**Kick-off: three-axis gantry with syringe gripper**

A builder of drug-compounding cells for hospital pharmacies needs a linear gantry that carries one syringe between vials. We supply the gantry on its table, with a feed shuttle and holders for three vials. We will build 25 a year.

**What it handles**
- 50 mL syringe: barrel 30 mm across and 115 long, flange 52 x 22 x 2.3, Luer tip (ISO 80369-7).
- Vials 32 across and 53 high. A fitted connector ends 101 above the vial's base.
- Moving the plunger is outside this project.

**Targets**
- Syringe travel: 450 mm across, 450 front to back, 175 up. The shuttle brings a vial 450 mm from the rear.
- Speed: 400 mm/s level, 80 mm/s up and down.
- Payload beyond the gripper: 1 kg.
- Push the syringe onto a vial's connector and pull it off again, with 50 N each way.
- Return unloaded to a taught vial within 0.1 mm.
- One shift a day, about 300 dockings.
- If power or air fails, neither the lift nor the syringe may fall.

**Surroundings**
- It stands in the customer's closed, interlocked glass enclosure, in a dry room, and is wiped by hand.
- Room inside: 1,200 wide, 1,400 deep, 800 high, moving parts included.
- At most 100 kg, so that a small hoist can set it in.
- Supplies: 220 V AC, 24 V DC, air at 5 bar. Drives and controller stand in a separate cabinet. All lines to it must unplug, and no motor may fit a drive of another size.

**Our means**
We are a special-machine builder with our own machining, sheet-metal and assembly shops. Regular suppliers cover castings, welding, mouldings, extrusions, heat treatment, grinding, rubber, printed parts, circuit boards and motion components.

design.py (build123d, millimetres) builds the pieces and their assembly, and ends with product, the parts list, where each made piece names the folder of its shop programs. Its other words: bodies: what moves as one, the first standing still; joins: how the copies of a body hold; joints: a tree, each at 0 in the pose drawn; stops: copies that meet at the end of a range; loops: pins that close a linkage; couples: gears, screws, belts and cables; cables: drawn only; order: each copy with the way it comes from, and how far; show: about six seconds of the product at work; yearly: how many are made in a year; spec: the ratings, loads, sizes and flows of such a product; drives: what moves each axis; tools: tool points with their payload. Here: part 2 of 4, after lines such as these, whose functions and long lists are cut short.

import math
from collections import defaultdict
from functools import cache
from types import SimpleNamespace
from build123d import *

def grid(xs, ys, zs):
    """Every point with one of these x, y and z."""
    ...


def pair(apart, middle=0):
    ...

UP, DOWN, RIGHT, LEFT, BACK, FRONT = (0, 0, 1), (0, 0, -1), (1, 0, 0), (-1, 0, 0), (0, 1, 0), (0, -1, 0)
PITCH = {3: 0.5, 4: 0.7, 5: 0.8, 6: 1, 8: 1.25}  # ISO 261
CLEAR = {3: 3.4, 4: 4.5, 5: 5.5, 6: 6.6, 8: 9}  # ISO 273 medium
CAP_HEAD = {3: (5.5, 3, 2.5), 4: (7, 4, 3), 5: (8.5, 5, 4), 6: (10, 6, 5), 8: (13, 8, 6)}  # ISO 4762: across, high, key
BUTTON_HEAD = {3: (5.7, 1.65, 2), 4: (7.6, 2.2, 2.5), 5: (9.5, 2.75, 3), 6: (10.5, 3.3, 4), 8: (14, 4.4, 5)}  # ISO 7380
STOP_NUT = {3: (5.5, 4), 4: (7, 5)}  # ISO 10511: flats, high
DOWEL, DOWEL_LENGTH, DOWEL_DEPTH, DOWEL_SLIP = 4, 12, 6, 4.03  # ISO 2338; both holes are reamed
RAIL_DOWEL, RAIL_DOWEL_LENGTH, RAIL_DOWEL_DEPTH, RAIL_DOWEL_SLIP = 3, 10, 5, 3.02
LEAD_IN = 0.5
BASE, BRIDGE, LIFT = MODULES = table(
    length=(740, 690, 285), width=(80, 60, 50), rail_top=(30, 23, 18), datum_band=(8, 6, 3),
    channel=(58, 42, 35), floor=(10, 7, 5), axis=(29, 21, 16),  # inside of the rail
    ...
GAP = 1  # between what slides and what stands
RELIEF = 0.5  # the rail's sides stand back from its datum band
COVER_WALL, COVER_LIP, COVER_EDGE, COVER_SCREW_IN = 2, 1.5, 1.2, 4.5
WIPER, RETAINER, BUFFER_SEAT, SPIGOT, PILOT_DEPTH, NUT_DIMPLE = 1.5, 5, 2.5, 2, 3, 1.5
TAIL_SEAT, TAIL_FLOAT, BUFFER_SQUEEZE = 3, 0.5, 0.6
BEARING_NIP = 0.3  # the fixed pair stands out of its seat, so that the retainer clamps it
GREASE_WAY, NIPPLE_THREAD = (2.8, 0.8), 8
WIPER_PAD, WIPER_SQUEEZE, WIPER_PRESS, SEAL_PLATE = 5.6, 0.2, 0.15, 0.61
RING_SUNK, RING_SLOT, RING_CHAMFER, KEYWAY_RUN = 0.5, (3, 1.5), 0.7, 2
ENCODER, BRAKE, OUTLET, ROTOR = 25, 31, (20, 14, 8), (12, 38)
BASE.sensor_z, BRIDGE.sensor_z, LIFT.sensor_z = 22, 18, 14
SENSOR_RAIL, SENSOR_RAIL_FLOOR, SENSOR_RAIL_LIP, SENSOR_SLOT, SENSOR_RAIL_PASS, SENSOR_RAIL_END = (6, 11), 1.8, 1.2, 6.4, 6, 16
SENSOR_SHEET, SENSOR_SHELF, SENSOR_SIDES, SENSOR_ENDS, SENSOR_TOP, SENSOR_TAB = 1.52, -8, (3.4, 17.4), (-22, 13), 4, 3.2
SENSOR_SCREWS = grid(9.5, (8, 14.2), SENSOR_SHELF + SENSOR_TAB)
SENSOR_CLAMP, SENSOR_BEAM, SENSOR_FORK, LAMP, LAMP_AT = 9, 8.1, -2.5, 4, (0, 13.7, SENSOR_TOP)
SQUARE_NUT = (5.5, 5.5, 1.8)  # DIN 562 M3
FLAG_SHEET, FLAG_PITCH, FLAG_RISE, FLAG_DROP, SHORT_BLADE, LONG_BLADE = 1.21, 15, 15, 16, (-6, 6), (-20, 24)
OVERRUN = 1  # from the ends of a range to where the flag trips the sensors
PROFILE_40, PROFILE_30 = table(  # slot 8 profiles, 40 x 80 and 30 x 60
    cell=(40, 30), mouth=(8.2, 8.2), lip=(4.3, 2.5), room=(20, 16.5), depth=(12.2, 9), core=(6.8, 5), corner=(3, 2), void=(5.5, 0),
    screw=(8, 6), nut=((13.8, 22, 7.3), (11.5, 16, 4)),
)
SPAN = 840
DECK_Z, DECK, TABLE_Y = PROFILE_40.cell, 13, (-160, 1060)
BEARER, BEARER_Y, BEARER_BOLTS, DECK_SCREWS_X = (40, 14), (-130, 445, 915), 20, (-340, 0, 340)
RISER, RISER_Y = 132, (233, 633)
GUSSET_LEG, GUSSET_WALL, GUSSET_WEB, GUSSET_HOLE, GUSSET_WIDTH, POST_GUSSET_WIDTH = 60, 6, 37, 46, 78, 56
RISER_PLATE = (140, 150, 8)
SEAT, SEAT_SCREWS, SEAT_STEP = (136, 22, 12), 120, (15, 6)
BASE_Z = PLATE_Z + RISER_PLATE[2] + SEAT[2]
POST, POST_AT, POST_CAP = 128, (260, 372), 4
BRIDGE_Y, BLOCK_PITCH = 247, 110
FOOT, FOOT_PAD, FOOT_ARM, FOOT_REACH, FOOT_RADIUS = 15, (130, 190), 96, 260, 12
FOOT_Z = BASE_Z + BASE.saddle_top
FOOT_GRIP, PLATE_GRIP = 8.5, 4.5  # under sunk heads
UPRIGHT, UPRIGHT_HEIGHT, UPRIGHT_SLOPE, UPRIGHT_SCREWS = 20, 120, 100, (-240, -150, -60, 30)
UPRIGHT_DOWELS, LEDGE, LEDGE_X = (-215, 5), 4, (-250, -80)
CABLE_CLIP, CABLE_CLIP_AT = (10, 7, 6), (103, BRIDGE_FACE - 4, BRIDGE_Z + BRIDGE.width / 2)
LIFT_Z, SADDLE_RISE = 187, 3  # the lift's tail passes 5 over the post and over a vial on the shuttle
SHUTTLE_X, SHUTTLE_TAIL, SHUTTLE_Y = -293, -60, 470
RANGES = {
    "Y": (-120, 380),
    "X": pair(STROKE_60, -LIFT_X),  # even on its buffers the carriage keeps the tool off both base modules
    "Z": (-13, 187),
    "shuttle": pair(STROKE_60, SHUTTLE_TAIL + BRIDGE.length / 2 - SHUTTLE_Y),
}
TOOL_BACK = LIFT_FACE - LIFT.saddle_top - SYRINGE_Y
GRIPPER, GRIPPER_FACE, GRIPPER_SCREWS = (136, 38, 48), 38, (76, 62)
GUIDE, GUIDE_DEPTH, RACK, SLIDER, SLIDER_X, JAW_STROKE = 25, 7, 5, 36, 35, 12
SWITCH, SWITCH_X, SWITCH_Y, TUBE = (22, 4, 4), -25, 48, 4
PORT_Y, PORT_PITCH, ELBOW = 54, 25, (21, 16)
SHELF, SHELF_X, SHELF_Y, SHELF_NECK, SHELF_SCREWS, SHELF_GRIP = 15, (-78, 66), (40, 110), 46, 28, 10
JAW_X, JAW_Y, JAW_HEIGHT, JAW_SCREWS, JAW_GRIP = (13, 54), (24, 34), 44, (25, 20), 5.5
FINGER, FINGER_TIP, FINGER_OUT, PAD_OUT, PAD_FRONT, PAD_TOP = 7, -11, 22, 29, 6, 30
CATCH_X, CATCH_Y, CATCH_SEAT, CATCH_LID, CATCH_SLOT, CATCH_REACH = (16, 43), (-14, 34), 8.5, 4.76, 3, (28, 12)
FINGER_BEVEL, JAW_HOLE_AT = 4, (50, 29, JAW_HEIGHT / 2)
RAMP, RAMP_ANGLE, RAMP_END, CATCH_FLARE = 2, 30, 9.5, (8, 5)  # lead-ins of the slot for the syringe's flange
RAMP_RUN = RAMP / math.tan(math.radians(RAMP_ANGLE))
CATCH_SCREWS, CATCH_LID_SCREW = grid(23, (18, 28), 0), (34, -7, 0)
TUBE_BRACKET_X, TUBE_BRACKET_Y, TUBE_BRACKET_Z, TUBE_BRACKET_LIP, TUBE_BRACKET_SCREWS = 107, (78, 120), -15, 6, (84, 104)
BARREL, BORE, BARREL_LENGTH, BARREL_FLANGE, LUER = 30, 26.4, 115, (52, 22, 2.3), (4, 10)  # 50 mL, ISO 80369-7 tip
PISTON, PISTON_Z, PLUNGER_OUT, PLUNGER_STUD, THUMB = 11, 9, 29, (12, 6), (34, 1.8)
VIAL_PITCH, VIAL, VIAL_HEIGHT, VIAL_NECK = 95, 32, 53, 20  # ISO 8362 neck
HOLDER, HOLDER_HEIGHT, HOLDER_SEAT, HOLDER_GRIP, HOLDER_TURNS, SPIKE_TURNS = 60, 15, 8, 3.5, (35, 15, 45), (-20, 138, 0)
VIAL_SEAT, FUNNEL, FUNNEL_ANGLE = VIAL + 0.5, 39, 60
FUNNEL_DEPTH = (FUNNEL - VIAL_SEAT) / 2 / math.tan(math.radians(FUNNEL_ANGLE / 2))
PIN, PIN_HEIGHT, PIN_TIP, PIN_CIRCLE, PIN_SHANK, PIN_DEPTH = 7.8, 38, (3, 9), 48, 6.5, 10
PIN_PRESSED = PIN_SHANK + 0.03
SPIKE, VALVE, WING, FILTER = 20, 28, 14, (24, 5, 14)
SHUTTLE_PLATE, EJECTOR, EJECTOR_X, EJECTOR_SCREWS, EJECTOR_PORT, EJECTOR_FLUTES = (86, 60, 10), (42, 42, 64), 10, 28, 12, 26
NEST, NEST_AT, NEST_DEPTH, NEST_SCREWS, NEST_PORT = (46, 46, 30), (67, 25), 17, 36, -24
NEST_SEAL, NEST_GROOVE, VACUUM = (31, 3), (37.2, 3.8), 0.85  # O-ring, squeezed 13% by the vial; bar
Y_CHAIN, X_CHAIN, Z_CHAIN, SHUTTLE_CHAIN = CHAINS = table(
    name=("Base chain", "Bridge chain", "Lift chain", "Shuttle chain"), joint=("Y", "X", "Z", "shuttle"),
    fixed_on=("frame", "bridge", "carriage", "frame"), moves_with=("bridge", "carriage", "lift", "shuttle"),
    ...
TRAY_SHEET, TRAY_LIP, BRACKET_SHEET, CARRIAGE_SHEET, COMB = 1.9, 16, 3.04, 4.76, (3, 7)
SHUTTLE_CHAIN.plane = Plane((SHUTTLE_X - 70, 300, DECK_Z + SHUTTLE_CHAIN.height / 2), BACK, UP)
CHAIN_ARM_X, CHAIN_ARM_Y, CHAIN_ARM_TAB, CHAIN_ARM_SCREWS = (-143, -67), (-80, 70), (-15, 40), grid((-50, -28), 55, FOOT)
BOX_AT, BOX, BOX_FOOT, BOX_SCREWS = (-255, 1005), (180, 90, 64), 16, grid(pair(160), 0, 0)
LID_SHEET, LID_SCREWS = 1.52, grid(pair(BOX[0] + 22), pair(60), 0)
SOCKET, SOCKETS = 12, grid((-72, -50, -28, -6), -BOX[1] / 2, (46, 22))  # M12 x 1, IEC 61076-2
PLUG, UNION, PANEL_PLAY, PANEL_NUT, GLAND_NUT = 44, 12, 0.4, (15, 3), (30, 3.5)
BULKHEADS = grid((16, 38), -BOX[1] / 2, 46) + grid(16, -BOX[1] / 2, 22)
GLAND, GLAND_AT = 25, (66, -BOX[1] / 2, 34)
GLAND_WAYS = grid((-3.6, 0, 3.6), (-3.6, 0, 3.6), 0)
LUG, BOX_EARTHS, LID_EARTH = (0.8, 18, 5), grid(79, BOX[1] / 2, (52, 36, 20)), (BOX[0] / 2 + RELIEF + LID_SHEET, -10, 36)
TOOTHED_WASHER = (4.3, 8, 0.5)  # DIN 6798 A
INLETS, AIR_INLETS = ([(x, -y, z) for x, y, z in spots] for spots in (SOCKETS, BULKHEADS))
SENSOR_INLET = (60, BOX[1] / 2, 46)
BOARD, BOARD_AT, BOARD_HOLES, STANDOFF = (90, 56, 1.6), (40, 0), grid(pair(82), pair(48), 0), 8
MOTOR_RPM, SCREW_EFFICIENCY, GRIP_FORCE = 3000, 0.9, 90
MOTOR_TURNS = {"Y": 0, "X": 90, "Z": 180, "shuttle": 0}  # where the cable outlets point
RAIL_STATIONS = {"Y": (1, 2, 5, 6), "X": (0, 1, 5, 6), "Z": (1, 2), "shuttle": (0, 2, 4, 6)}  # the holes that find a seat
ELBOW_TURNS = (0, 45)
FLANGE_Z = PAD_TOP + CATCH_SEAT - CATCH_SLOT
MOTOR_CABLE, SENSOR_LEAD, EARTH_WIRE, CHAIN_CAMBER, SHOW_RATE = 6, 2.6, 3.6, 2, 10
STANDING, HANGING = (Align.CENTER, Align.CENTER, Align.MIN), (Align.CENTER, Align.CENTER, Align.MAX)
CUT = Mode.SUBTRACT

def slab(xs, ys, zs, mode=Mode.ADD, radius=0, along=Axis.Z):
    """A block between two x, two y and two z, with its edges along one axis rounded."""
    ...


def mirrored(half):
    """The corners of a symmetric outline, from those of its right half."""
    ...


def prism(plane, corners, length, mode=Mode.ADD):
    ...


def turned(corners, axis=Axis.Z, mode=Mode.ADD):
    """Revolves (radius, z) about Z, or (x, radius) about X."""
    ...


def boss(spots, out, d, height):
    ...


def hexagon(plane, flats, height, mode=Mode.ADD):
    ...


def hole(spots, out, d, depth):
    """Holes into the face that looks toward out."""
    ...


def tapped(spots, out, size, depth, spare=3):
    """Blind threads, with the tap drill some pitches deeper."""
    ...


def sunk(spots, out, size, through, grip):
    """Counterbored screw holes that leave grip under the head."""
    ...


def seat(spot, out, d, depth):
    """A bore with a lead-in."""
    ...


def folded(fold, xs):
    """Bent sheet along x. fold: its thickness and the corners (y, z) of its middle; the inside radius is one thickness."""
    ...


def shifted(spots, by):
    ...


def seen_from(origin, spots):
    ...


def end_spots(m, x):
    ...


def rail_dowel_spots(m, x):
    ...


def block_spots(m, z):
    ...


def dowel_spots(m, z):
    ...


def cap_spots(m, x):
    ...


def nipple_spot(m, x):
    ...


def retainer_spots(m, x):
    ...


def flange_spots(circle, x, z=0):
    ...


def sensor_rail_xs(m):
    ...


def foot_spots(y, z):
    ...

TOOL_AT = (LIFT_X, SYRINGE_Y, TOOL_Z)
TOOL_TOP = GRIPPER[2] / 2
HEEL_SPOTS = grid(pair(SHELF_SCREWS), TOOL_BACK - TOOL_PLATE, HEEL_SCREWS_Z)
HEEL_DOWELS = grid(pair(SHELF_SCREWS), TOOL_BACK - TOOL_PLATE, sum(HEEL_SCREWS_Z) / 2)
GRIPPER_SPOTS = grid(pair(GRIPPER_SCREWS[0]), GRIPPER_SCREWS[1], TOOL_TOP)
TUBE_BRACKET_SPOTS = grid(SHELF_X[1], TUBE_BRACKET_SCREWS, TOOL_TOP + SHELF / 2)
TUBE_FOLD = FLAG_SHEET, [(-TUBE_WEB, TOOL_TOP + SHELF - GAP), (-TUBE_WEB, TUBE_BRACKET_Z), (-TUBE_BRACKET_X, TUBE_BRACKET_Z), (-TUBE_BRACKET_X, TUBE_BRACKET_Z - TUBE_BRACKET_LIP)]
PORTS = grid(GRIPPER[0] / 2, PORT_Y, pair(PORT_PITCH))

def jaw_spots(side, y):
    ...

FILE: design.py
def make_jaw(side):
    low, high = pair(JAW_HEIGHT)
    with BuildPart() as jaw:
        slab(JAW_X, JAW_Y, (low, high))
        finger = [(JAW_X[0], FINGER_TIP), (FINGER_OUT - FINGER_BEVEL, FINGER_TIP), (FINGER_OUT, FINGER_TIP + FINGER_BEVEL), (FINGER_OUT, JAW_Y[0]), (JAW_X[0], JAW_Y[0])]
        for z in (low, high - FINGER):
            prism(Plane.XY.offset(z), finger, FINGER)
        hole([JAW_HOLE_AT], UP, CLEAR[3], 5)
        slab((JAW_X[0], PAD_OUT), (PAD_FRONT, JAW_Y[1]), (high - FINGER, PAD_TOP))
        hole([(0, 0, PAD_TOP)], UP, BARREL, PAD_TOP - low)
        sunk(jaw_spots(1, JAW_Y[0]), FRONT, 4, JAW_Y[1] - JAW_Y[0], JAW_GRIP)
        tapped(shifted(CATCH_SCREWS, (0, 0, PAD_TOP)), UP, 4, 8)
        if side < 0:
            mirror(about=Plane.YZ, mode=Mode.REPLACE)
    return jaw.part


def make_flange_seat(side):
    """With its lid it makes the slot for one ear of the syringe's flange."""
    mouth, floor, (reach, back), (along, across) = CATCH_X[0], CATCH_SEAT - CATCH_SLOT, CATCH_REACH, CATCH_FLARE
    with BuildPart() as block:
        slab(CATCH_X, CATCH_Y, (0, CATCH_SEAT), radius=1)
        prism(Plane.XY.offset(floor), [(mouth, CATCH_Y[0]), (reach, CATCH_Y[0]), (reach, back, 2.5), (mouth + along, back, 2.5), (mouth, back + across)], CATCH_SLOT, CUT)
        prism(Plane.XZ.offset(-RAMP_END), [(mouth, floor - RAMP), (mouth + RAMP_RUN, floor), (mouth, floor)], RAMP_END - CATCH_Y[0], CUT)
        with Locations((mouth, RAMP_END, floor)):
            Cone(0, RAMP_RUN, RAMP, align=HANGING, mode=CUT)
        hole(CATCH_SCREWS, DOWN, CLEAR[4], CATCH_SEAT)
        hole([CATCH_LID_SCREW], DOWN, 4, CATCH_SEAT)
        if side < 0:
            mirror(about=Plane.YZ, mode=Mode.REPLACE)
    return block.part


def make_flange_lid(side):
    mouth, (front, back) = CATCH_X[0], CATCH_Y
    with BuildPart() as lid:
        slab(CATCH_X, CATCH_Y, (0, CATCH_LID), radius=2)
        chamfer(lid.edges().filter_by(Plane.XY), LEAD_IN)
        prism(Plane.XZ.offset(-back), [(mouth, 0), (mouth + RAMP_RUN, 0), (mouth, RAMP)], back - front, CUT)
        hole([*CATCH_SCREWS, CATCH_LID_SCREW], DOWN, CLEAR[4], CATCH_LID)
        if side < 0:
            mirror(about=Plane.YZ, mode=Mode.REPLACE)
    return lid.part


def make_tube_bracket():
    """Its x runs to the back, its y to the left."""
    with BuildPart() as bracket:
        folded(TUBE_FOLD, TUBE_BRACKET_Y)
        hole([(y, -x, z) for x, y, z in TUBE_BRACKET_SPOTS], BACK, CLEAR[4], FLAG_SHEET)
    return bracket.part


# ================================================================ vial holders and shuttle
def make_vial_holder():
    with BuildPart() as holder:
        Cylinder(HOLDER / 2, HOLDER_HEIGHT, align=STANDING)
        chamfer(holder.edges().filter_by(GeomType.CIRCLE), LEAD_IN)
        hole([(0, 0, HOLDER_HEIGHT)], UP, VIAL_SEAT, HOLDER_SEAT)
        with Locations((0, 0, HOLDER_HEIGHT)):
            Cone(VIAL_SEAT / 2, FUNNEL / 2, FUNNEL_DEPTH, align=HANGING, mode=CUT)
        sunk([(0, 0, HOLDER_HEIGHT)], UP, 5, HOLDER_HEIGHT, HOLDER_GRIP)
        with PolarLocations(PIN_CIRCLE / 2, 4):
            Hole(PIN_SHANK / 2)
    return holder.part


PIN_PROFILE = [(PIN_TIP[0] / 2, PIN_HEIGHT), (PIN / 2, PIN_HEIGHT - PIN_TIP[1]), (PIN / 2, 0), (PIN_PRESSED / 2, 0), (PIN_PRESSED / 2, 1 - PIN_DEPTH), (PIN_SHANK / 2 - 0.3, -PIN_DEPTH)]


def make_holder_pin():
    with BuildPart() as pin:
        turned([(0, PIN_HEIGHT), *PIN_PROFILE, (0, -PIN_DEPTH)])
    return pin.part


SHUTTLE_AT = (SHUTTLE_X, SHUTTLE_Y, DECK_Z + BRIDGE.saddle_top)
SHUTTLE_BRACKET_SPOTS = grid(-SHUTTLE_PLATE[0] / 2, pair(FLAG_PITCH), SHUTTLE_PLATE[2] / 2)
EJECTOR_SPOTS, NEST_SPOTS = grid(0, pair(EJECTOR_SCREWS), 0), grid(pair(NEST_SCREWS), pair(NEST_SCREWS), 0)
SUPPLY_PORT, VACUUM_PORT, NEST_PORT_AT = (-EJECTOR[0] / 2, 0, EJECTOR_PORT), (0, EJECTOR[1] / 2, EJECTOR_PORT), (0, NEST[1] / 2, NEST_PORT)
SHUTTLE_CHAIN_SPOTS = seen_from(SHUTTLE_AT, SHUTTLE_CHAIN.moving_screws)
SHUTTLE_WEB, SHUTTLE_LEDGE = (SHUTTLE_PLATE[0] + TRAY_SHEET) / 2, SHUTTLE_CHAIN_SPOTS[0].Z - TRAY_SHEET / 2
SHUTTLE_FOLD = TRAY_SHEET, [(SHUTTLE_X - SHUTTLE_CHAIN.plane.origin.X + SHUTTLE_CHAIN.width / 2, SHUTTLE_LEDGE), (SHUTTLE_WEB, SHUTTLE_LEDGE), (SHUTTLE_WEB, 0)]


def make_shuttle_plate():
    wide, long, thick = SHUTTLE_PLATE
    (left, right), (front, back), far, (near_y, far_y) = pair(wide), pair(long), NEST_AT[0] + NEST[0] / 2, pair(NEST[1], NEST_AT[1])
    with BuildPart() as plate:
        prism(Plane.XY, [(left, front, 1), (right, front, 1), (right, near_y, 7), (far, near_y, 2), (far, far_y, 2), (right, far_y, 2), (right, back, 7), (left, back, 1)], thick)
        hole(grid(pair(BRIDGE.wing_rows), pair(BRIDGE.wing_pitch), thick), UP, CLEAR[5], thick)
        sunk(shifted(EJECTOR_SPOTS, (EJECTOR_X, 0, 0)), DOWN, 5, thick, PLATE_GRIP)
        seat((*NEST_AT, thick), UP, VIAL_SEAT, thick)
        hole(shifted(NEST_SPOTS, NEST_AT), DOWN, CLEAR[4], thick)
        tapped(SHUTTLE_BRACKET_SPOTS, LEFT, 3, 7)
    return plate.part


def make_shuttle_nest():
    """Hangs under the shuttle plate, which shuts its seal's groove. The vacuum holds a vial with 68 N."""
    wide, long, high = NEST
    with BuildPart() as nest:
        slab(pair(wide), pair(long), (-high, 0), radius=2)
        seat((0, 0, 0), UP, *NEST_GROOVE)
        hole([(0, 0, 0)], UP, VIAL_SEAT + RELIEF, NEST_DEPTH)
        hole([(0, 0, 0)], UP, VIAL - 8, NEST_DEPTH + GAP)  # the vial stands on a rim
        hole([(0, 0, 0)], UP, CLEAR[5], 3 - NEST_PORT)
        hole([NEST_PORT_AT], BACK, 5, 6)
        hole([NEST_PORT_AT], BACK, 5 - PITCH[5], long / 2)
        tapped(NEST_SPOTS, UP, 4, 11)
    return nest.part


def make_shuttle_bracket():
    """Its x runs along the shuttle, its y to the left."""
    with BuildPart() as bracket:
        folded(SHUTTLE_FOLD, (-SHUTTLE_PLATE[1] / 2, FLAG_PITCH / 2 + 5))
        hole([(y, -x, z) for x, y, z in SHUTTLE_BRACKET_SPOTS], FRONT, CLEAR[3], TRAY_SHEET)
        hole([(y, -x, z) for x, y, z in SHUTTLE_CHAIN_SPOTS], UP, CLEAR[SHUTTLE_CHAIN.screw], TRAY_SHEET)
    return bracket.part


# ================================================================ connector box
BOX_WALL, LID_WALL = (BOX[1] - BRACKET_SHEET) / 2, (BOX[0] + LID_SHEET) / 2 + RELIEF
BOX_FOLD = BRACKET_SHEET, [(-BOX_WALL, BOX[2]), (-BOX_WALL, BRACKET_SHEET / 2), (BOX_WALL, BRACKET_SHEET / 2), (BOX_WALL, BOX[2])]
LID_FOLD = LID_SHEET, mirrored([(LID_WALL + BOX_FOOT, LID_SHEET / 2), (LID_WALL, LID_SHEET / 2), (LID_WALL, BOX[2] + LID_SHEET)])


def make_connector_box():
    with BuildPart() as box:
        folded(BOX_FOLD, pair(BOX[0]))
        hole(SOCKETS + BULKHEADS, FRONT, SOCKET + PANEL_PLAY, BRACKET_SHEET)
        hole([GLAND_AT], FRONT, GLAND + PANEL_PLAY, BRACKET_SHEET)
        hole([*INLETS, *AIR_INLETS, SENSOR_INLET], BACK, SOCKET + PANEL_PLAY, BRACKET_SHEET)
        hole(BOX_EARTHS, BACK, CLEAR[4], BRACKET_SHEET)
        hole(BOX_SCREWS, DOWN, CLEAR[4], BRACKET_SHEET)
        hole(shifted(BOARD_HOLES, BOARD_AT), DOWN, 3, BRACKET_SHEET)
    return box.part


def make_box_lid():
    """Its x runs along the table."""
    with BuildPart() as lid:
        folded(LID_FOLD, pair(BOX[1]))
        hole([(y, x, z) for x, y, z in LID_SCREWS], DOWN, CLEAR[4], LID_SHEET)
        hole([(y, -x, z) for x, y, z in [LID_EARTH]], FRONT, CLEAR[4], LID_SHEET)
    return lid.part


def make_sensor_board():
    with BuildPart() as board:
        Box(*BOARD, align=STANDING)
        hole(BOARD_HOLES, DOWN, 3.2, BOARD[2])
    return board.part


# ================================================================ bought parts
def make_cap_screw(size, length):
    across, high, key = CAP_HEAD[size]
    with BuildPart() as screw:
        turned([(0, -length), (size / 2, -length), (size / 2, 0), (across / 2, 0), (across / 2, 0.9 * high), (across / 2 - 0.1 * high, high), (0, high)])
        hexagon(Plane.XY.offset(high), key, -0.55 * high, CUT)
    return screw.part


def make_button_screw(size, length):
    across, high, key = BUTTON_HEAD[size]
    with BuildPart() as screw:
        dome = [(across / 2, 0.15 * high), (0.45 * across, 0.4 * high), (0.35 * across, 0.73 * high), (0.22 * across, high)]
        turned([(0, -length), (size / 2, -length), (size / 2, 0), (across / 2, 0), *dome, (0, high)])
        hexagon(Plane.XY.offset(high), key, -0.6 * high, CUT)
    return screw.part


def make_set_screw(size, length):
    with BuildPart() as screw:
        Cylinder(size / 2, length, align=HANGING)
        hexagon(Plane.XY, size / 2, -size / 2, CUT)
    return screw.part


def make_nut(size, flats, high):
    with BuildPart() as nut:
        hexagon(Plane.XY, flats, high)
        Hole(size / 2)
    return nut.part


def make_stop_nut(size):
    flats, high = STOP_NUT[size]
    with BuildPart() as nut:
        hexagon(Plane.XY, flats, 0.8 * size)
        boss([(0, 0, 0)], UP, flats - 0.4, high)
        Hole(size / 2)
    return nut.part


def make_lock_nut(m):
    _, flats, high = m.lock
    with BuildPart() as nut:
        Cylinder(0.6 * flats, high, align=STANDING)
        Box(flats, flats, high, align=STANDING, mode=Mode.INTERSECT)
        Hole(m.fixed[0] / 2)
        hexagon(Plane((0, 0, high / 2), z_dir=(1, 1, 0)).offset(0.6 * flats), 1.5, -1.5, CUT)  # its set screw
    return nut.part


def make_square_nut():
    with BuildPart() as nut:
        Box(*SQUARE_NUT, align=HANGING)
        Hole(3 / 2)
    return nut.part


def make_slot_nut(p):
    """The profile's face is z = 0; the slot runs along y."""
    wide, long, high = p.nut
    with BuildPart() as nut:
        half = [(p.mouth / 2 - 0.2, -1), (p.mouth / 2 - 0.2, -p.lip), (wide / 2, -p.lip), (wide / 2, -p.lip - high / 2), (p.mouth / 2 + 0.6, -p.lip - high)]
        prism(Plane.XZ.offset(-long / 2), mirrored(half[2:] if p.screw > 6 else half), long)
        Hole(p.screw / 2)
    return nut.part


def make_post_cap():
    with BuildPart() as cap:
        slab(pair(2 * PROFILE_30.cell), pair(PROFILE_30.cell), (0, POST_CAP), radius=PROFILE_30.corner)
        boss(grid(pair(PROFILE_30.cell), 0, 0), DOWN, PROFILE_30.core + 0.06, 8)  # the pegs grip by crush ribs
    return cap.part


def make_dowel(d, length):
    with BuildPart() as dowel:
        Cylinder(d / 2, length, align=STANDING)
        chamfer(dowel.edges().filter_by(GeomType.CIRCLE), d / 10)
    return dowel.part


def make_bearing_ring(sizes, inner):
    bore, outside, width = sizes
    between = bore + 0.32 * (outside - bore)
    with BuildPart() as ring:
        Cylinder((between if inner else outside) / 2, width, align=STANDING)
        Hole((bore if inner else between + 0.1) / 2)
    return ring.part


def make_circlip(m):
    shaft, (groove, thick) = m.tail[0], m.circlip
    with BuildPart() as clip:
        Cylinder(shaft / 2 + 0.9, thick, align=STANDING)
        Hole(groove / 2)
        slab((0, shaft), pair(1), (0, thick), CUT)
    return clip.part


def make_ball_screw(m):
    clip = -TAIL_SEAT - m.tail[2]
    collar = clip - m.circlip[1] - 0.1
    lengths = [  # (diameter, up to x), from the tail
        (m.tail[0], collar), (m.circlip[0], clip), (m.tail[0], -TAIL_SEAT), (m.tail[0] + 1.8, 0), (m.screw, m.length - BEARING_NIP),
        (m.fixed[0], m.length + m.bearing_wall + m.lock[2] + 2), (m.journal, m.length + m.coupling_x + m.coupling[2]),
    ]
    with BuildPart() as screw:
        start = collar - 1
        for d, end in lengths:
            boss([(start, 0, 0)], RIGHT, d, end - start)
            start = end
        hole([(collar - 1, 0, 0)], LEFT, 1.6, 2)  # centre hole
    return screw.part


def make_ball_nut(m):
    with BuildPart() as nut:
        boss([(m.nut_face, 0, 0)], LEFT, m.nut - 0.02, m.nut_length)
        hole([(m.nut_face, 0, 0)], RIGHT, m.screw + 0.1, m.nut_length)
        with BuildSketch(Plane.XZ.offset(-m.nut / 2)):  # keyway: the set screw in it takes no thrust
            SlotCenterToCenter(KEYWAY_RUN, m.nut_screw + 0.1)
        extrude(amount=NUT_DIMPLE, mode=CUT)
    return nut.part


def make_ball_set(m):
    """The loose balls that are fed into a circuit from one end, each against the next; x = 0 is that end of the block."""
    with BuildLine() as half:
        Line((-m.block / 2, m.turn_radius), (0, m.turn_radius))
        ThreePointArc((0, m.turn_radius), (m.turn_radius, 0), (0, -m.turn_radius))
        Line((0, -m.turn_radius), (-m.block / 2, -m.turn_radius))
    way, steps = half.wire(), 5000
    centres = [way @ 0]
    for point in (way @ (k / steps) for k in range(steps)):
        if (point - centres[-1]).length > m.track - 0.04:
            centres.append(point)
    with BuildPart() as balls:
        with Locations(*[Plane(centre, centre - Vector(min(centre.X, 0), 0, 0), UP) for centre in centres[:m.ball_count]]):
            Sphere(m.track / 2)
    return balls.part


def make_grease_nipple():
    with BuildPart() as nipple:
        boss([(0, 0, 0)], DOWN, 3, NIPPLE_THREAD)
        hexagon(Plane.XY, 4.5, 2)
        seat((0, 0, 2), UP, 1.2, NIPPLE_THREAD + 2)
    return nipple.part


def make_coupling(m):
    across, long, depth = m.coupling
    hub = depth + 1
    with BuildPart() as coupling:
        boss([(0, 0, 0), (long - hub, 0, 0)], RIGHT, across, hub)
        boss([(hub + 1, 0, 0)], RIGHT, across, long - 2 * hub - 2)
        boss([(hub, 0, 0)], RIGHT, across - 3, long - 2 * hub)  # disc packs
        hole([(0, 0, 0)], LEFT, m.journal, long / 2)
        hole([(long, 0, 0)], RIGHT, m.flange.shaft, long / 2)
        for xs in ((0, hub - 1), (long - hub + 1, long)):  # slit and clamp screw of each hub
            slab(xs, (0, across), pair(0.8), CUT)
            spot = (sum(xs) / 2, 0.34 * across, across / 2)
            hole([spot], UP, across / 4, 0.36 * across)
            boss([(*spot[:2], -across / 4)], UP, across / 8, across / 2)
    return coupling.part


def outlet_spots(m):
    """Where the power and the encoder cable leave a motor, toward its shaft."""
    z = m.flange.side / 2 + OUTLET[2] / 2
    return (m.motor * 0.3, OUTLET[1] / 2 - 1, z), (m.motor - OUTLET[0] - 3, 1 - OUTLET[1] / 2, z)


def make_motor_flange(f):
    """The motor's front end shield; its face is x = 0."""
    with BuildPart() as flange:
        slab((0, f.ear), pair(f.side), pair(f.side), radius=2, along=Axis.X)
        boss([(0, 0, 0)], LEFT, f.pilot - 0.04, PILOT_DEPTH - 0.5)
        hole(flange_spots(f.circle, 0), LEFT, CLEAR[f.screw], f.ear)
        hole([(f.ear, 0, 0)], RIGHT, f.shaft + 0.1, f.ear + PILOT_DEPTH)
    return flange.part


def make_motor(m):
    f, (long, wide, high) = m.flange, OUTLET
    half, corner = f.side / 2, f.circle / math.sqrt(8) - CAP_HEAD[f.screw][0] / 2 - 0.3
    seams = [m.motor - ENCODER] + [m.motor - ENCODER - BRAKE] * m.brake
    with BuildPart() as motor:
        slab((f.ear, m.motor), pair(f.side), pair(f.side), radius=2, along=Axis.X)
        chamfer(motor.faces().sort_by(Axis.X)[-1].edges(), 1.5)
        for x in seams:
            slab((x, x + 0.6), pair(f.side), pair(f.side), CUT)
            slab((x, x + 0.6), pair(f.side - 1), pair(f.side - 1))
        for _, y, z in grid(0, (1, -1), (1, -1)):
            slab((f.ear, m.motor), (y * corner, y * f.side), (z * corner, z * f.side), CUT, 3.5, Axis.X)
        for x, y, _ in outlet_spots(m):
            slab((x, x + long), pair(wide - 3, y), (half - 1, half + high), radius=2)
        hole([(-PILOT_DEPTH, 0, 0)], LEFT, f.shaft + 0.1, PILOT_DEPTH + m.motor - ENCODER / 2 + 0.1)
        hole([(ROTOR[0] - 0.1, 0, 0)], LEFT, half + 1, ROTOR[1] + 0.2)
    return motor.part


def make_motor_shaft(m):
    f = m.flange
    with BuildPart() as shaft:
        boss([(-f.shaft_length, 0, 0)], RIGHT, f.shaft, f.shaft_length + m.motor - ENCODER / 2)
        boss([(ROTOR[0], 0, 0)], RIGHT, f.side / 2, ROTOR[1])
    return shaft.part


def make_limit_sensor():
    (plug, tab), (near, far) = SENSOR_ENDS, SENSOR_SIDES
    with BuildPart() as sensor:
        slab((plug + 12, tab), (near, far), (SENSOR_SHELF, SENSOR_SHELF + SENSOR_TAB), radius=1)
        slab(pair(8), (near, far), (SENSOR_SHELF, SENSOR_TOP))
        slab((plug, 0), (near + 0.5, far - 0.5), (SENSOR_SHELF, SENSOR_FORK))
        slab(pair(8), pair(4, SENSOR_BEAM), (SENSOR_FORK, SENSOR_TOP), CUT)
        hole(SENSOR_SCREWS, UP, 3.2, SENSOR_TAB)
        hole([LAMP_AT], UP, LAMP, 1.5)
    return sensor.part


def make_sensor_lamp():
    with BuildPart() as lamp:
        turned([(0, -1.5), (LAMP / 2, -1.5), (LAMP / 2, 0), (LAMP / 4, 0.5), (0, 0.5)])
    return lamp.part


def chain_cheeks(c, eye, pin):
    """The side plates of a link from x = 0 to its pitch: an eye outside at the start, a pin inside at the end."""
    radius, stud, middle = c.height / 2, c.height * 0.3, (c.inside + c.width) / 4
    notch = radius * math.sin(math.radians(c.most)), radius * math.cos(math.radians(c.most))
    layers = [((middle + 0.05, c.width / 2), 0, eye, c.pitch, pin), ((c.inside / 2, middle - 0.05), c.pitch, pin, 0, eye), ((middle - 0.05, middle + 0.05), 0, False, 0, False)]
    for (y0, y1), round_x, is_round, hollow_x, is_hollow in layers:
        with BuildSketch(Plane.XZ) as cheek:
            Rectangle(c.pitch, c.height, align=(Align.MIN, Align.CENTER))
            if is_round:
                with Locations((round_x, 0)):
                    Circle(radius)
            for x in [hollow_x] * is_hollow if y1 - y0 > 1 else [0] * eye + [c.pitch] * pin:
                with Locations((x, 0)):
                    Circle(radius + 0.4, mode=CUT)
                with Locations((x, notch[1])):
                    Rectangle(2 * notch[0], radius, align=(Align.CENTER, Align.MIN), mode=CUT)
        for y in (y0, -y1):
            extrude(Pos(0, y, 0) * cheek.sketch, y1 - y0, dir=BACK)
    for side in (1, -1):
        if eye:
            hole([(0, side * c.width / 2, 0)], (0, side, 0), stud + 0.06, c.width / 2 - middle)
        if pin:
            boss([(c.pitch, side * c.inside / 2, 0)], (0, side, 0), stud, (c.width - c.inside) / 2 - 0.6)


def make_chain_link(c):
    wide, thick = c.bar
    with BuildPart() as link:
        chain_cheeks(c, True, True)
        for z in pair(c.height - thick):
            slab(pair(wide, c.pitch / 2), pair(c.inside), pair(thick, z))
        for y in pair(c.width):  # the slot of the stop and the notch of the crossbar's clip
            slab(pair(wide / 3, c.pitch / 2), pair(2, y), pair(thick / 2, -c.height / 5), CUT)
            slab(pair(thick, c.pitch / 2), pair(3, y), pair(thick, c.height / 2 - 1.2 * thick), CUT)
    return link.part


def make_chain_end(c, fixed):
    """The fixed end has pins and its floor outside the bend, the moving end eyes and its floor inside."""
    side, x = (-1, c.pitch - c.screw_x) if fixed else (1, c.screw_x)
    with BuildPart() as link:
        chain_cheeks(c, not fixed, fixed)
        slab(pair(2 * (c.pitch - c.screw_x), x), pair(c.inside), (side * c.height / 2, side * (c.height / 2 - c.bar[1])))
        hole(grid(x, pair(c.screw_rows), side * c.height / 2), (0, 0, side), CLEAR[c.screw], c.bar[1])
        tip = 0 if fixed else c.pitch
        prism(Plane.XZ.offset(-c.width / 2), [(tip, 0), (tip, -side * c.height / 2), (c.pitch / 2, -side * c.height / 2)], c.width, CUT)
        tooth, apart = COMB
        for k in range(c.inside // apart):
            slab((tip, tip - side * tooth), pair(tooth, apart * (k - (c.inside // apart - 1) / 2)), (side * c.height / 2, side * (MOTOR_CABLE + RELIEF) / 2))
    return link.part


def make_gripper_body():
    long, deep, high = GRIPPER
    face, travel = GRIPPER_FACE, SLIDER_X + SLIDER / 2 + JAW_STROKE
    with BuildPart() as body:
        slab(pair(long), (face, face + deep), pair(high), radius=1, along=Axis.X)
        slab(pair(long), (face, face + 2), pair(GUIDE), CUT)
        slab(pair(2 * travel), (face, face + GUIDE_DEPTH), pair(GUIDE), CUT)
        slab(pair(2 * travel), (face + GUIDE_DEPTH - 3, face + GUIDE_DEPTH), pair(GUIDE + 5), CUT)
        slab(pair(2 * travel - 16), (face, face + GUIDE_DEPTH + RACK), pair(2 * RACK + 1.2), CUT)
        for x in pair(long - 14):  # the guide's screws
            hole([(x, face + GUIDE_DEPTH, 0)], FRONT, 7, 0.5)
            hexagon(Plane((x, face + GUIDE_DEPTH, 0), z_dir=BACK), 3, 3, CUT)
        hole(GRIPPER_SPOTS, UP, 5, 12)
        hole(PORTS, RIGHT, 5, 6)
        slab(pair(long), pair(SWITCH[1], SWITCH_Y), (-high / 2, SWITCH[2] - high / 2), CUT)
    return body.part


def make_gripper_slider():
    """The right one; its rack reaches under the left one."""
    floor = GRIPPER_FACE + GUIDE_DEPTH
    with BuildPart() as slider:
        slab(pair(SLIDER, SLIDER_X), (JAW_Y[1], floor - 0.05), pair(GUIDE - 0.1))
        slab(pair(SLIDER, SLIDER_X), (floor - 2.95, floor - 0.05), pair(GUIDE + 4.9))
        slab((-SLIDER_X, SLIDER_X), (floor + 0.5, floor + RACK - 0.1), (0.5, RACK + 0.5))
        slab(pair(SLIDER / 2, SLIDER_X), (floor - 1, floor + RACK - 0.1), (0.5, RACK + 0.5))
        hole(jaw_spots(1, JAW_Y[1]), FRONT, 4, 8)
    return slider.part


def make_jaw_switch():
    with BuildPart() as switch:
        Box(*SWITCH, align=STANDING)
    return switch.part


def make_elbow():
    """The M5 thread points to -z; the tube leaves along x."""
    high, reach = ELBOW
    with BuildPart() as elbow:
        boss([(0, 0, -4)], UP, 5, 4)
        hexagon(Plane.XY, 9, 5)
        boss([(0, 0, 5)], UP, 8.5, high - 5)
        slab(pair(10), pair(10), pair(10, high), radius=2, along=Axis.Y)
        boss([(0, 0, high)], RIGHT, 9, reach - 2)
        boss([(0, 0, high)], RIGHT, 7, reach)
        hole([(0, 0, -4)], DOWN, 3, high + 6)
        hole([(reach, 0, high)], RIGHT, TUBE, reach + 2)
    return elbow.part


def make_ejector():
    wide, long, high = EJECTOR
    with BuildPart() as ejector:
        slab(pair(wide), pair(long), (0, high), radius=2)
        for x in pair(EJECTOR_FLUTES):
            slab(pair(4, x), (-long / 2, 2 - long / 2), (0, high), CUT)
        hole([SUPPLY_PORT], LEFT, 5, 6)
        hole([VACUUM_PORT], BACK, 5, 6)
        hole(EJECTOR_SPOTS, DOWN, 5, 9)
        hole(grid((-8, 0, 8), long / 2, high - EJECTOR_PORT), BACK, 4, 2)  # the silencer's vents
    return ejector.part


def make_nest_seal():
    bore, cord = NEST_SEAL
    with BuildPart() as ring:
        Torus((bore + cord) / 2, cord / 2)
    return ring.part


def make_cable_clip():
    long, wide, high = CABLE_CLIP
    with BuildPart() as clip:
        slab(pair(long), pair(wide), (0, 1.2), radius=1)
        slab(pair(long / 2), pair(wide), (0, high), radius=1)
        hole([(long / 2, 0, high / 2)], RIGHT, SENSOR_LEAD, long)
    return clip.part

def make_syringe_barrel():
    """z = 0 is the underside of the flange."""
    (long, wide, thick), (tip, reach) = BARREL_FLANGE, LUER
    end = thick - BARREL_LENGTH
    with BuildPart() as barrel:
        turned([(1, end - reach), (tip / 2, end - reach), (tip / 2 + 0.03 * reach, end), (BARREL / 2, end + 2), (BARREL / 2, thick), (1, thick)])
        slab(pair(long), pair(wide), (0, thick), radius=6)
        hole([(0, 0, thick)], UP, BORE, BARREL_LENGTH - 4)
    return barrel.part


def make_syringe_piston():
    with BuildPart() as piston:
        turned([(0, 0), (BORE / 2, 0), (BORE / 2, 3), (BORE / 2 - 1, PISTON / 2), (BORE / 2, PISTON - 3), (BORE / 2, PISTON), (0, PISTON)])
        hole([(0, 0, PISTON)], UP, PLUNGER_STUD[0] - 0.4, PLUNGER_STUD[1])
    return piston.part


def make_syringe_plunger():
    long = BARREL_LENGTH - PISTON_Z - PISTON + PLUNGER_OUT
    with BuildPart() as plunger:
        boss([(0, 0, 0)], DOWN, *PLUNGER_STUD)
        boss([(0, 0, 0)], UP, BORE - 1, THUMB[1])
        with PolarLocations(0, 2, angular_range=180):
            Box(BORE - 2, THUMB[1], long, align=STANDING)
        boss([(0, 0, long)], DOWN, *THUMB)
    return plunger.part


def make_vial():
    r, neck, high = VIAL / 2, VIAL_NECK / 2, VIAL_HEIGHT
    with BuildPart() as vial:
        turned([(0, 0), (r - 1, 0), (r, 1), (r, high - 17), (r - 2, high - 13), (neck - 2, high - 9), (neck - 2, high - 6), (neck, high - 6), (neck, high), (0, high)])
        turned([(0, 1.5), (r - 1.2, 1.5), (r - 1.2, high - 17.5), (neck - 3.7, high - 10), (neck - 3.7, high), (0, high)], mode=CUT)
    return vial.part


def make_vial_spike():
    """A vented adapter that grips the vial's neck; z = 0 is the vial's top."""
    neck = VIAL_NECK / 2
    with BuildPart() as spike:
        turned([(0, -14), (2, -9), (2, 0), (neck, 0), (neck, -6), (neck + 1.5, -6), (neck + 1.5, 2), (4, 2), (4, SPIKE), (2, SPIKE), (2, SPIKE + 6), (0, SPIKE + 6)])
        for side in (1, -1):
            wing = [(neck + 0.5, 2), (neck + 3, 2), (neck + 3, -6), (neck + 11, -15), (neck + 10, -16), (neck + 0.5, -6)]
            prism(Plane.XZ.offset(-WING / 2), [(side * x, z) for x, z in wing], WING)
        boss([(0, 0, SPIKE / 2)], FRONT, 7, FILTER[2])
        boss([(0, -FILTER[2], SPIKE / 2)], FRONT, *FILTER[:2])
        hole([(0, -FILTER[2] - FILTER[1], SPIKE / 2)], FRONT, FILTER[0] - 3, 0.6)
        hole([(0, -FILTER[2] - FILTER[1], SPIKE / 2)], FRONT, 1.5, 3)
    return spike.part


def make_luer_valve():
    with BuildPart() as valve:
        turned([(2, 0), (5, 0), (5.5, 10), (6.5, 11), (6.5, 15), (4.2, 17), (3.6, VALVE), (2.4, VALVE), (2.4, VALVE - 9), (2, VALVE - 9)])
    return valve.part


def make_socket():
    """The live side: its contacts lie shrouded in a carrier. The panel's face is z = 0."""
    with BuildPart() as socket:
        boss([(0, 0, 0)], DOWN, SOCKET, 10)
        hexagon(Plane.XY, 16, 4)
        boss([(0, 0, 0)], UP, 15, 14)
        hole([(0, 0, 14)], UP, SOCKET, 8)
        boss([(0, 0, 6)], UP, 7.8, 7.5)
        slab((2.9, 4.2), pair(1.7), (6, 14), CUT)  # keyway
    return socket.part


def make_inlet():
    """The side with pins. The panel's face is z = 0."""
    with BuildPart() as inlet:
        boss([(0, 0, -10)], UP, SOCKET, 24)
        hexagon(Plane.XY, 16, 4)
        hole([(0, 0, 14)], UP, 8, 8)
        slab((3, 4.2), pair(1.5), (6, 14))  # key
    return inlet.part


def make_earth_inlet():
    """A bare pin, with a groove in which the earth plug locks. The washer's face is z = 0."""
    with BuildPart() as inlet:
        boss([(0, 0, 0)], DOWN, 4, 10)
        hexagon(Plane.XY, 10, 4)
        turned([(0, 3), (3, 3), (3, 6), (2.3, 6), (2.3, 7.5), (3, 7.5), (3, 12.5), (2.5, 13), (0, 13)])
    return inlet.part


def make_plug():
    with BuildPart() as plug:
        turned([(4, 6), (SOCKET / 2, 6), (SOCKET / 2, 14.5), (8, 14.5), (8, 22), (7, 23), (7, 34), (4.5, PLUG), (0, PLUG), (0, 14), (4, 14)])
        slab((3, 4.2), pair(1.5), (6, 14))  # key
    return plug.part


def make_bulkhead():
    with BuildPart() as union:
        boss([(0, 0, -14)], UP, SOCKET, 14)
        hexagon(Plane.XY, 14, 5)
        boss([(0, 0, 5)], UP, 9, UNION - 5)
        Hole(TUBE / 2)
    return union.part


def make_cable_gland():
    with BuildPart() as gland:
        turned([(0, -8), (GLAND / 2, -8), (GLAND / 2, 20), (GLAND / 2 - 3, 24), (0, 24)])
        hexagon(Plane.XY, 28, 4)
        hexagon(Plane.XY.offset(9), 28, 9)
        with Locations(*GLAND_WAYS):
            Hole(SENSOR_LEAD / 2)
    return gland.part


def make_earth_lug(size):
    """The wire leaves along x."""
    thick, reach, barrel = LUG
    with BuildPart() as lug:
        Cylinder(size / 2 + 2.5, thick, align=STANDING)
        slab((0, reach), pair(barrel), (0, thick))
        slab((reach / 2, reach), pair(barrel), (0, barrel), radius=2, along=Axis.X)
        Hole(CLEAR[size] / 2)
    return lug.part


def make_toothed_washer():
    bore, outside, thick = TOOTHED_WASHER
    with BuildPart() as washer:
        Cylinder(outside / 2, thick, align=STANDING)
        Hole(bore / 2)
    return washer.part


def make_standoff():
    with BuildPart() as standoff:
        hexagon(Plane.XY, 5.5, STANDOFF)
        boss([(0, 0, 0)], DOWN, 3, 6)
        hole([(0, 0, STANDOFF)], UP, 3, 6)
    return standoff.part


# ================================================================ where each copy stands, and in which order it gets there
PLACES, BODIES, ORDER, JOINS, JOINTS, LOOPS, COUPLES, DRIVES, STOPS = defaultdict(list), defaultdict(list, frame=[]), [], [], [], [], [], [], []
HERE, CAP, BUTTON = Location(), "Cap screw", "Button screw"
CODINGS = {  # the coding, and which of the sockets have it: no motor fits a drive of another size
    "Lift power": ("M-coded, 5 poles and earth, 630 V 8 A", (0,)), "Power": ("S-coded, 3 poles and earth, 630 V 12 A", (2, 6)),
    "Base power": ("K-coded, 4 poles and earth, 630 V 12 A", (4,)), "Encoder": ("A-coded, 8 poles, 30 V 2 A", (3, 7)),
    "Lift encoder": ("X-coded, 8 poles, 48 V 0.5 A", (1,)), "Base encoder": ("Y-coded, 8 poles, 30 V 0.5 A", (5,)),
}


def facing(spots, out, along=None):
    return [Location(Plane(origin=spot, x_dir=along, z_dir=out)) for spot in spots]


class Bench:
    """Puts copies on one body, in a frame of its own."""

    def __init__(self, body, frame=HERE, steps=ORDER):
        self.body, self.frame, self.steps = body, frame, steps

    def at(self, place=HERE, body=None):
        return Bench(body or self.body, self.frame * place, self.steps)

    def point(self, spot):
        return [round(v, 4) for v in (self.frame * Pos(spot)).position]

    def way(self, way):
        return [round(v, 6) for v in (self.frame * Pos(way)).position - self.frame.position]

    def lay(self, name, places=HERE):
        copies = []
        for place in places if isinstance(places, list) else [places]:
            PLACES[name].append(self.frame * place)
            copies.append(f"{name}-{len(PLACES[name])}")
        BODIES[self.body] += copies
        return copies

    def step(self, copies, way, travel):
        self.steps.append({"put": copies, "from": self.way(way), "travel": travel})
        return copies

    def put(self, name, places=HERE, way=UP, travel=60):
        return self.step(self.lay(name, places), way, travel)

    def screws(self, kind, size, length, spots, out=UP, beyond=8):
        # Screws in metal go in with medium thread-locking compound
        return self.put(f"{kind} M{size}x{length}", facing(spots, out), out, length + beyond)

    def aside(self, name, way, travel):
        """What is built on the bench that this gives goes in as one group."""
        steps = []
        self.steps.append({"group": name, "steps": steps})
        self.step(["@" + name], way, travel)
        return Bench(self.body, self.frame, steps)


def join(copies, other, how):
    JOINS.extend([copy, other[0], how] for copy in copies)


def build_table():
    bench = Bench("frame").aside("table", UP, 60)
    middle = DECK_Z / 2
    bench.put("Deck")
    bench.put("Deck bearer", [Pos(0, y, middle) for y in BEARER_Y], DOWN)
    bench.screws(CAP, 4, 22, grid(DECK_SCREWS_X, BEARER_Y, middle - BEARER[1] / 2), DOWN)
    for side in (-1, 1):
        bench.put("Table beam", Pos(side * SPAN / 2, 0, middle) * Rot(Y=90 - 90 * side), (side, 0, 0))
        bench.screws(CAP, 6, 80, [(side * (SPAN / 2 + PROFILE_40.cell - PROFILE_40.depth), y, middle) for at in BEARER_Y for y in pair(BEARER_BOLTS, at)], (side, 0, 0))


def fit_gussets(bench, p, name, places, column):
    """Two gussets on a profile that stands on z = 0 of each place."""
    slots = grid(pair(p.cell), 0, GUSSET_HOLE)
    for place in places:
        side = bench.at(place * Pos(0, p.cell / 2, 0))
        side.put(f"Slot nut M{p.screw}", facing(slots, BACK, RIGHT), DOWN, column)
        side.put(name, way=BACK)
        side.screws(BUTTON if p.screw == 8 else CAP, p.screw, 16 if p.screw == 8 else 14, shifted(slots, (0, GUSSET_WALL, 0)), BACK)


def build_riser(x, y):
    bench, p = Bench("frame", Pos(x, y, DECK_Z)), PROFILE_40
    feet = grid(pair(p.cell), pair(p.cell + 2 * GUSSET_HOLE), 0)
    way, end = (FRONT, TABLE_Y[0]) if y == RISER_Y[0] else (BACK, TABLE_Y[1])
    bench.put("Slot nut M8", facing(feet, UP, RIGHT), way, abs(end - y) + 2 * GUSSET_LEG)
    riser = bench.aside(f"riser {len(PLACES['Riser']) + 1}", UP, 60)
    riser.put("Riser")
    fit_gussets(riser, p, "Riser gusset", [Pos(0, 0, RISER) * Rot(180, 0, turn) for turn in (0, 180)], GUSSET_LEG)
    riser.put("Riser plate", Pos(0, 0, RISER) * Rot(Z=180 * (x > 0)))
    riser.screws(BUTTON, 8, 14, shifted(feet, (0, 0, RISER - GUSSET_WALL)), DOWN)
    fit_gussets(riser, p, "Riser gusset", [Rot(Z=turn) for turn in (0, 180)], GUSSET_LEG)
    bench.screws(BUTTON, 8, 16, shifted(feet, (0, 0, GUSSET_WALL)))
    bench.put("Module seat", [Pos(0, at, RISER + RISER_PLATE[2]) * Rot(Z=180 * (x > 0)) for at in pair(BASE.foot_pitch)])
    bench.screws(CAP, 6, 14, grid(pair(SEAT_SCREWS), pair(BASE.foot_pitch), BASE_Z - DECK_Z - SEAT_STEP[1]))


def build_block(bench, m, spindle=None):
    """A block with its balls, caps and wipers; spindle: the bench of the ball screw, if this block has the nut."""
    unit = []
    bench.put(f"Block {m.width}")
    if spindle:
        unit = bench.step(spindle.lay(f"Ball screw {m.width}", Pos(0, 0, m.axis)) + bench.lay(f"Ball nut {m.width}", Pos(0, 0, m.axis)), RIGHT, m.length)
        top = m.nut / 2 - NUT_DIMPLE + m.nut_screw_length
        bench.screws("Set screw", m.nut_screw, m.nut_screw_length, [(0, top, m.axis)], BACK)
        bench.put(f"Nut ring {m.width}", facing([(m.nut_face, 0, m.axis)], RIGHT), RIGHT, m.length)
    for turn in (180, 0):
        end, travel, face = bench.at(Rot(Z=turn) * Pos(m.block / 2, 0, 0)), m.length if spindle else 20, m.pad_face + SEAL_PLATE
        # The balls go in with grease, inside a short loading rail from which the block is pushed into its own
        end.put(f"Ball set {m.width}", [Pos(0, y, m.track_z) for y in pair(2 * m.turn_y)], RIGHT, m.block)
        for name, x in (("Return cap", 0), ("Wiper", m.cap), ("Seal plate", m.pad_face)):
            end.put(f"{name} {m.width}", Pos(x, 0, 0), RIGHT, travel)
        end.screws(BUTTON, 3, m.cap_length, cap_spots(m, face), RIGHT)
        end.put("Grease nipple", facing([nipple_spot(m, face)], RIGHT), RIGHT, 15)
    return unit


def fit_end_plate(bench, m, name, spindle=None):
    plate = bench.aside(name, LEFT, 25 + m.buffer_out)
    end = plate.put(f"End plate {m.width}")
    if spindle:
        fit_bearing(plate, spindle, m, m.tail_type, -TAIL_SEAT, RIGHT)
    buffer = plate.put(f"Buffer {m.width}", facing([(-BUFFER_SEAT, 0, m.axis)], RIGHT), RIGHT, 20)
    join(buffer, end, "press")
    bench.screws(CAP, m.end_screw, m.end_length, end_spots(m, -m.end_grip), LEFT)


def fit_bearing(bench, spindle, m, kind, x, way):
    """Both rings are sliding fits, held between shoulders."""
    place = facing([(x, 0, m.axis)], LEFT)
    outer, inner = bench.lay(f"Bearing {kind} outer ring", place), spindle.lay(f"Bearing {kind} inner ring", place)
    bench.step(outer + inner, way, 30)


def fit_drive(bench, m, joint, shaft):
    """Housing, fixed bearings, coupling and motor; x = 0 is the rail's end."""
    f, spindle = m.flange, bench.at(body=f"{joint} screw")
    head = bench.aside(f"{joint} housing", RIGHT, m.housing + m.buffer_out)
    head.put(f"Motor housing {m.width}")
    for count in (2, 1):
        fit_bearing(head, spindle, m, m.fixed_type, count * m.fixed[2] - BEARING_NIP, LEFT)
    clamp = head.at(Pos(-BEARING_NIP, 0, 0))
    retainer = clamp.put(f"Retainer {m.width}", way=LEFT)
    clamp.screws(BUTTON, 3, 10, retainer_spots(m, -RETAINER), LEFT)
    buffer = clamp.put(f"Buffer {m.width}", facing([(BUFFER_SEAT - RETAINER, 0, m.axis)], LEFT), LEFT, 20)
    join(buffer, retainer, "press")
    bench.screws(CAP, m.end_screw, m.housing_length, end_spots(m, m.bearing_wall), RIGHT)
    spindle.put(f"Spacer {m.width}", facing([(2 * m.fixed[2] - BEARING_NIP, 0, m.axis)], RIGHT), RIGHT, m.housing)
    spindle.put(f"Locknut M{m.fixed[0]}", facing([(m.bearing_wall + GAP, 0, m.axis)], RIGHT), RIGHT, m.housing)
    coupling = spindle.put(f"Coupling {m.width}", Pos(m.coupling_x, 0, m.axis), RIGHT, m.housing)
    bench.put(f"Motor adapter {f.side}", Pos(m.housing, 0, m.axis), RIGHT, 20)
    bench.screws(CAP, f.inner_screw, f.inner_length, flange_spots(f.inner_circle, m.housing + f.inner_grip, m.axis), RIGHT)
    place = Pos(m.housing + f.adapter, 0, m.axis) * Rot(X=MOTOR_TURNS[joint])
    motor = bench.lay(f"Motor {m.watts} W", place) + spindle.lay(f"Motor shaft {m.watts} W", place)
    bench.step(motor + bench.lay(f"Motor flange {m.watts} W", place), RIGHT, 40)
    bench.screws(CAP, f.screw, f.screw_length, flange_spots(f.circle, m.housing + f.adapter + f.ear, m.axis), RIGHT)
    join([shaft[0], motor[1]], coupling, "clamp")
    thrust = round(m.torque * 2000 * math.pi / m.lead * SCREW_EFFICIENCY)
    DRIVES.append({"joint": joint, "by": motor, "rated": thrust, "peak": 3 * thrust, "speed": MOTOR_RPM * m.lead / 60, "brake": m.brake})
    return bench.at(place)


def fit_sensors(bench, m, side, xs):
    """The sensor rail on one side of a module, and a limit sensor at each x."""
    face, turn = side * (m.side + SENSOR_RAIL[0]), Rot(Z=90 - 90 * side)
    rail = bench.at(Pos(m.length * (side < 0), face, m.sensor_z) * turn)
    loaded = rail.aside(f"sensor rail {len(PLACES['Limit sensor']) // 2 + 1}", BACK, 20)
    loaded.put(f"Sensor rail {m.width}")
    for x in xs:
        along = SENSOR_CLAMP + (x if side > 0 else m.length - x)
        loaded.put("Square nut M3", facing([(along, -SENSOR_RAIL_LIP, 0)], BACK, RIGHT), LEFT if along < m.length / 2 else RIGHT, m.length / 2)
    rail.screws(BUTTON, 3, 5, grid(sensor_rail_xs(m), SENSOR_RAIL_FLOOR - SENSOR_RAIL[0], 0), BACK)
    posts = [bench.at(Pos(x, face, m.sensor_z) * turn) for x in xs]
    for post in posts:
        sensor = post.aside(f"sensor {len(PLACES['Limit sensor']) + 1}", BACK, 10)
        sensor.put("Sensor bracket")
        sensor.step(sensor.lay("Limit sensor") + sensor.lay("Sensor lamp", Pos(LAMP_AT)), UP, 20)
        sensor.screws(BUTTON, 3, 8, SENSOR_SCREWS)
        sensor.put("Nut M3", facing(shifted(SENSOR_SCREWS, (0, 0, -SENSOR_TAB - SENSOR_SHEET)), DOWN, RIGHT), DOWN, 10)
        post.screws(BUTTON, 3, 5, [(SENSOR_CLAMP, SENSOR_SHEET, 0)], BACK)
    return posts


def build_module(bench, m, joint, moves, xs, sensor_side=0, blade=SHORT_BLADE):
    """A linear module with a block at each x. One without sensors only guides."""
    driven, name = bool(sensor_side), joint if sensor_side else "guide"
    rail = bench.put(f"Rail {m.width}")
    bench.screws(BUTTON, m.foot_screw, 16 if joint == "shuttle" else m.foot_length, grid([m.stations[k] for k in RAIL_STATIONS[joint]], pair(m.foot_rows), m.foot_grip))
    module = SimpleNamespace(rail=rail)
    for k, x in enumerate(xs):
        group = bench.aside(f"{name} block {k + 1}", RIGHT, m.length + m.block)
        unit = build_block(group.at(Pos(x, 0, 0), moves), m, group.at(body=f"{joint} screw") if driven and x == xs[-1] else None)
    spindle = bench.at(body=f"{joint} screw") if driven else None
    for x, out in ((0, LEFT), (m.length, RIGHT)) if driven else ():  # they centre both bearing seats on the nut's axis
        join(bench.put("Rail dowel", facing(shifted(rail_dowel_spots(m, x), Vector(out) * -RAIL_DOWEL_DEPTH), out), out, 20), rail, "press")
    fit_end_plate(bench, m, f"{name} tail", spindle)
    if driven:
        axis = [abs(v) for v in bench.way(RIGHT)]
        module.motor = fit_drive(bench.at(Pos(m.length, 0, 0)), m, joint, unit)
        join(spindle.put(f"Circlip {m.tail[0]}", facing([(-TAIL_SEAT - m.tail[2], 0, m.axis)], LEFT), LEFT, 20), unit, "snap")
        sense = sum(bench.way(RIGHT))
        near, far = sorted(xs[-1] + sense * limit for limit in RANGES[joint])
        module.sensors = fit_sensors(bench, m, sensor_side, (near + blade[0] - OVERRUN, far + blade[1] + OVERRUN))
        JOINTS.append({"name": joint, "type": "slide", "on": bench.body, "moves": moves, "at": bench.point((sum(xs) / len(xs), 0, m.axis)), "axis": axis, "range": RANGES[joint]})
        JOINTS.append({"name": f"{joint} screw", "type": "hinge", "on": bench.body, "moves": f"{joint} screw", "at": bench.point((m.length + m.fixed[2], 0, m.axis)), "axis": axis})
        COUPLES.append({"follows": f"{joint} screw", "drive": joint, "ratio": -360 / m.lead, "between": unit, "unit": True})
    else:
        fit_end_plate(bench.at(Pos(m.length, 0, 0) * Rot(Z=180)), m, "guide head")
    for x in xs:
        carriage = bench.at(Pos(x, 0, 0), moves)
        saddle = carriage.put(f"Saddle {m.width}")
        carriage.screws(BUTTON, m.foot_screw, m.saddle_length, block_spots(m, m.block_top + m.saddle_grip))
        if driven and x == xs[0] and joint != "shuttle":
            join(carriage.put("Dowel", facing(dowel_spots(m, m.saddle_top - DOWEL_DEPTH), UP), UP, 20), saddle, "press")  # a light drive fit, m6 in H7, drawn at its nominal size
    if driven:
        wing = carriage.at(facing([(0, sensor_side * m.saddle / 2, m.sensor_z + FLAG_RISE)], (0, sensor_side, 0), (-sensor_side, 0, 0))[0])
        wing.put("Short flag" if blade == SHORT_BLADE else "Long flag", travel=10)
        wing.screws(BUTTON, 3, 6, grid(pair(FLAG_PITCH), 0, FLAG_SHEET))
    bench.put(f"Cover {m.width}" if driven else "Guide cover")
    bench.screws(BUTTON, 3, 8, grid((COVER_SCREW_IN - m.end, m.length + (m.cover_lap if driven else m.end) - COVER_SCREW_IN), pair(m.cover_rows), m.cover_top))
    return module


def build_bridge_foot(side):
    hand = "Right" if side > 0 else "Left"
    bench = Bench("bridge", Pos(side * SPAN / 2, BRIDGE_Y, FOOT_Z))
    foot = bench.aside(f"{hand.lower()} foot", UP, 60)
    upright = foot.put(f"{hand} upright", Pos(0, 0, FOOT))
    join(foot.put("Dowel", facing(grid([side * x for x in UPRIGHT_DOWELS], 0, FOOT + DOWEL_DEPTH), DOWN), DOWN, 20), upright, "press")
    foot.put(f"{hand} foot plate", way=DOWN)
    foot.screws(CAP, 6, 20, grid([side * x for x in UPRIGHT_SCREWS], 0, FOOT - FOOT_GRIP), DOWN)
    front, rear = pair(BLOCK_PITCH)
    bench.screws(CAP, 6, 25, foot_spots(front, FOOT))
    bench.screws(CAP, 6, 20, foot_spots(rear, FOOT_GRIP))
    if side < 0:
        bench.put("Chain arm", Pos(0, 0, FOOT), travel=20)
        bench.screws(CAP, 5, 16, shifted(CHAIN_ARM_SCREWS, (0, 0, PLATE_GRIP)))


def build_tool():
    bench = Bench("lift", Pos(TOOL_AT))
    arm = bench.aside("tool arm", FRONT, 30)
    shelf = arm.put("Tool shelf")
    join(arm.put("Dowel", facing(shifted(HEEL_DOWELS, (0, -DOWEL_DEPTH, 0)), BACK), BACK, 20), shelf, "press")
    arm.put("Tool plate", way=BACK, travel=20)
    arm.screws(CAP, 5, 16, shifted(HEEL_SPOTS, (0, PLATE_GRIP, 0)), BACK)
    arm.put("Tube bracket", Rot(Z=90), RIGHT)
    arm.screws(CAP, 4, 10, shifted(TUBE_BRACKET_SPOTS, (FLAG_SHEET, 0, 0)), RIGHT)
    bench.screws(CAP, LIFT.foot_screw, 12, grid(pair(LIFT.wing_rows), TOOL_BACK - JAW_GRIP, pair(LIFT.wing_pitch, SADDLE_RISE)), FRONT)
    hand = bench.aside("hand", FRONT, 60)
    body = hand.lay("Gripper body")
    sliders = [hand.at(body=jaw).lay("Gripper slider", Rot(Y=turn))[0] for jaw, turn in (("right jaw", 0), ("left jaw", 180))]
    hand.step(body + sliders, UP, 60)
    join(hand.put("Jaw switch", Pos(SWITCH_X, SWITCH_Y, -TOOL_TOP), DOWN, 10), body, "clamp")
    elbows = [hand.at(facing([port], RIGHT, DOWN)[0] * Rot(Z=turn)) for port, turn in zip(PORTS, ELBOW_TURNS)]
    for elbow in elbows:
        elbow.put("Elbow", travel=20)
    for side, name in ((1, "Right"), (-1, "Left")):
        jaw = hand.at(body=f"{name.lower()} jaw")
        jaw.put(f"{name} jaw", way=FRONT)
        jaw.screws(CAP, 4, 12, jaw_spots(side, JAW_Y[1] - JAW_GRIP), FRONT)
        jaw.put(f"{name} flange seat", Pos(0, 0, PAD_TOP))
    syringe = hand.at(Pos(0, 0, FLANGE_Z))
    piston = Pos(0, 0, BARREL_FLANGE[2] - BARREL_LENGTH + PISTON_Z)
    for name, place in (("barrel", HERE), ("piston", piston), ("plunger", Pos(0, 0, PISTON) * piston)):
        syringe.put(f"Syringe {name}", place, travel=150)
    top = PAD_TOP + CATCH_SEAT + CATCH_LID
    for side, name in ((1, "Right"), (-1, "Left")):
        jaw = hand.at(body=f"{name.lower()} jaw")
        jaw.put(f"{name} flange lid", Pos(0, 0, top - CATCH_LID), (side, 0, 0), 30)
        jaw.screws(CAP, 4, 20, [(side * x, y, top) for x, y, _ in CATCH_SCREWS])
        jaw.screws(CAP, 4, 12, [(side * CATCH_LID_SCREW[0], CATCH_LID_SCREW[1], top)])
    bench.screws(CAP, 5, 20, shifted(GRIPPER_SPOTS, (0, 0, SHELF_GRIP)))
    for side, name, moves in ((1, "grip", "right jaw"), (-1, "left jaw", "left jaw")):
        JOINTS.append({"name": name, "type": "slide", "on": "lift", "moves": moves, "at": bench.point((side * SLIDER_X, GRIPPER_FACE + GUIDE_DEPTH / 2, 0)), "axis": [side, 0, 0], "range": [-JAW_X[0], JAW_STROKE]})  # the jaws stall on the barrel at 0; empty, they shut on each other
    COUPLES.append({"follows": "left jaw", "drive": "grip", "ratio": 1, "between": sliders[::-1], "unit": True})
    STOPS.append({"joint": "grip", "at": JAW_STROKE, "between": [sliders[0], body[0]]})
    DRIVES.append({"joint": "grip", "by": [body[0], sliders[0]], "rated": GRIP_FORCE, "peak": GRIP_FORCE, "speed": 50})
    return elbows
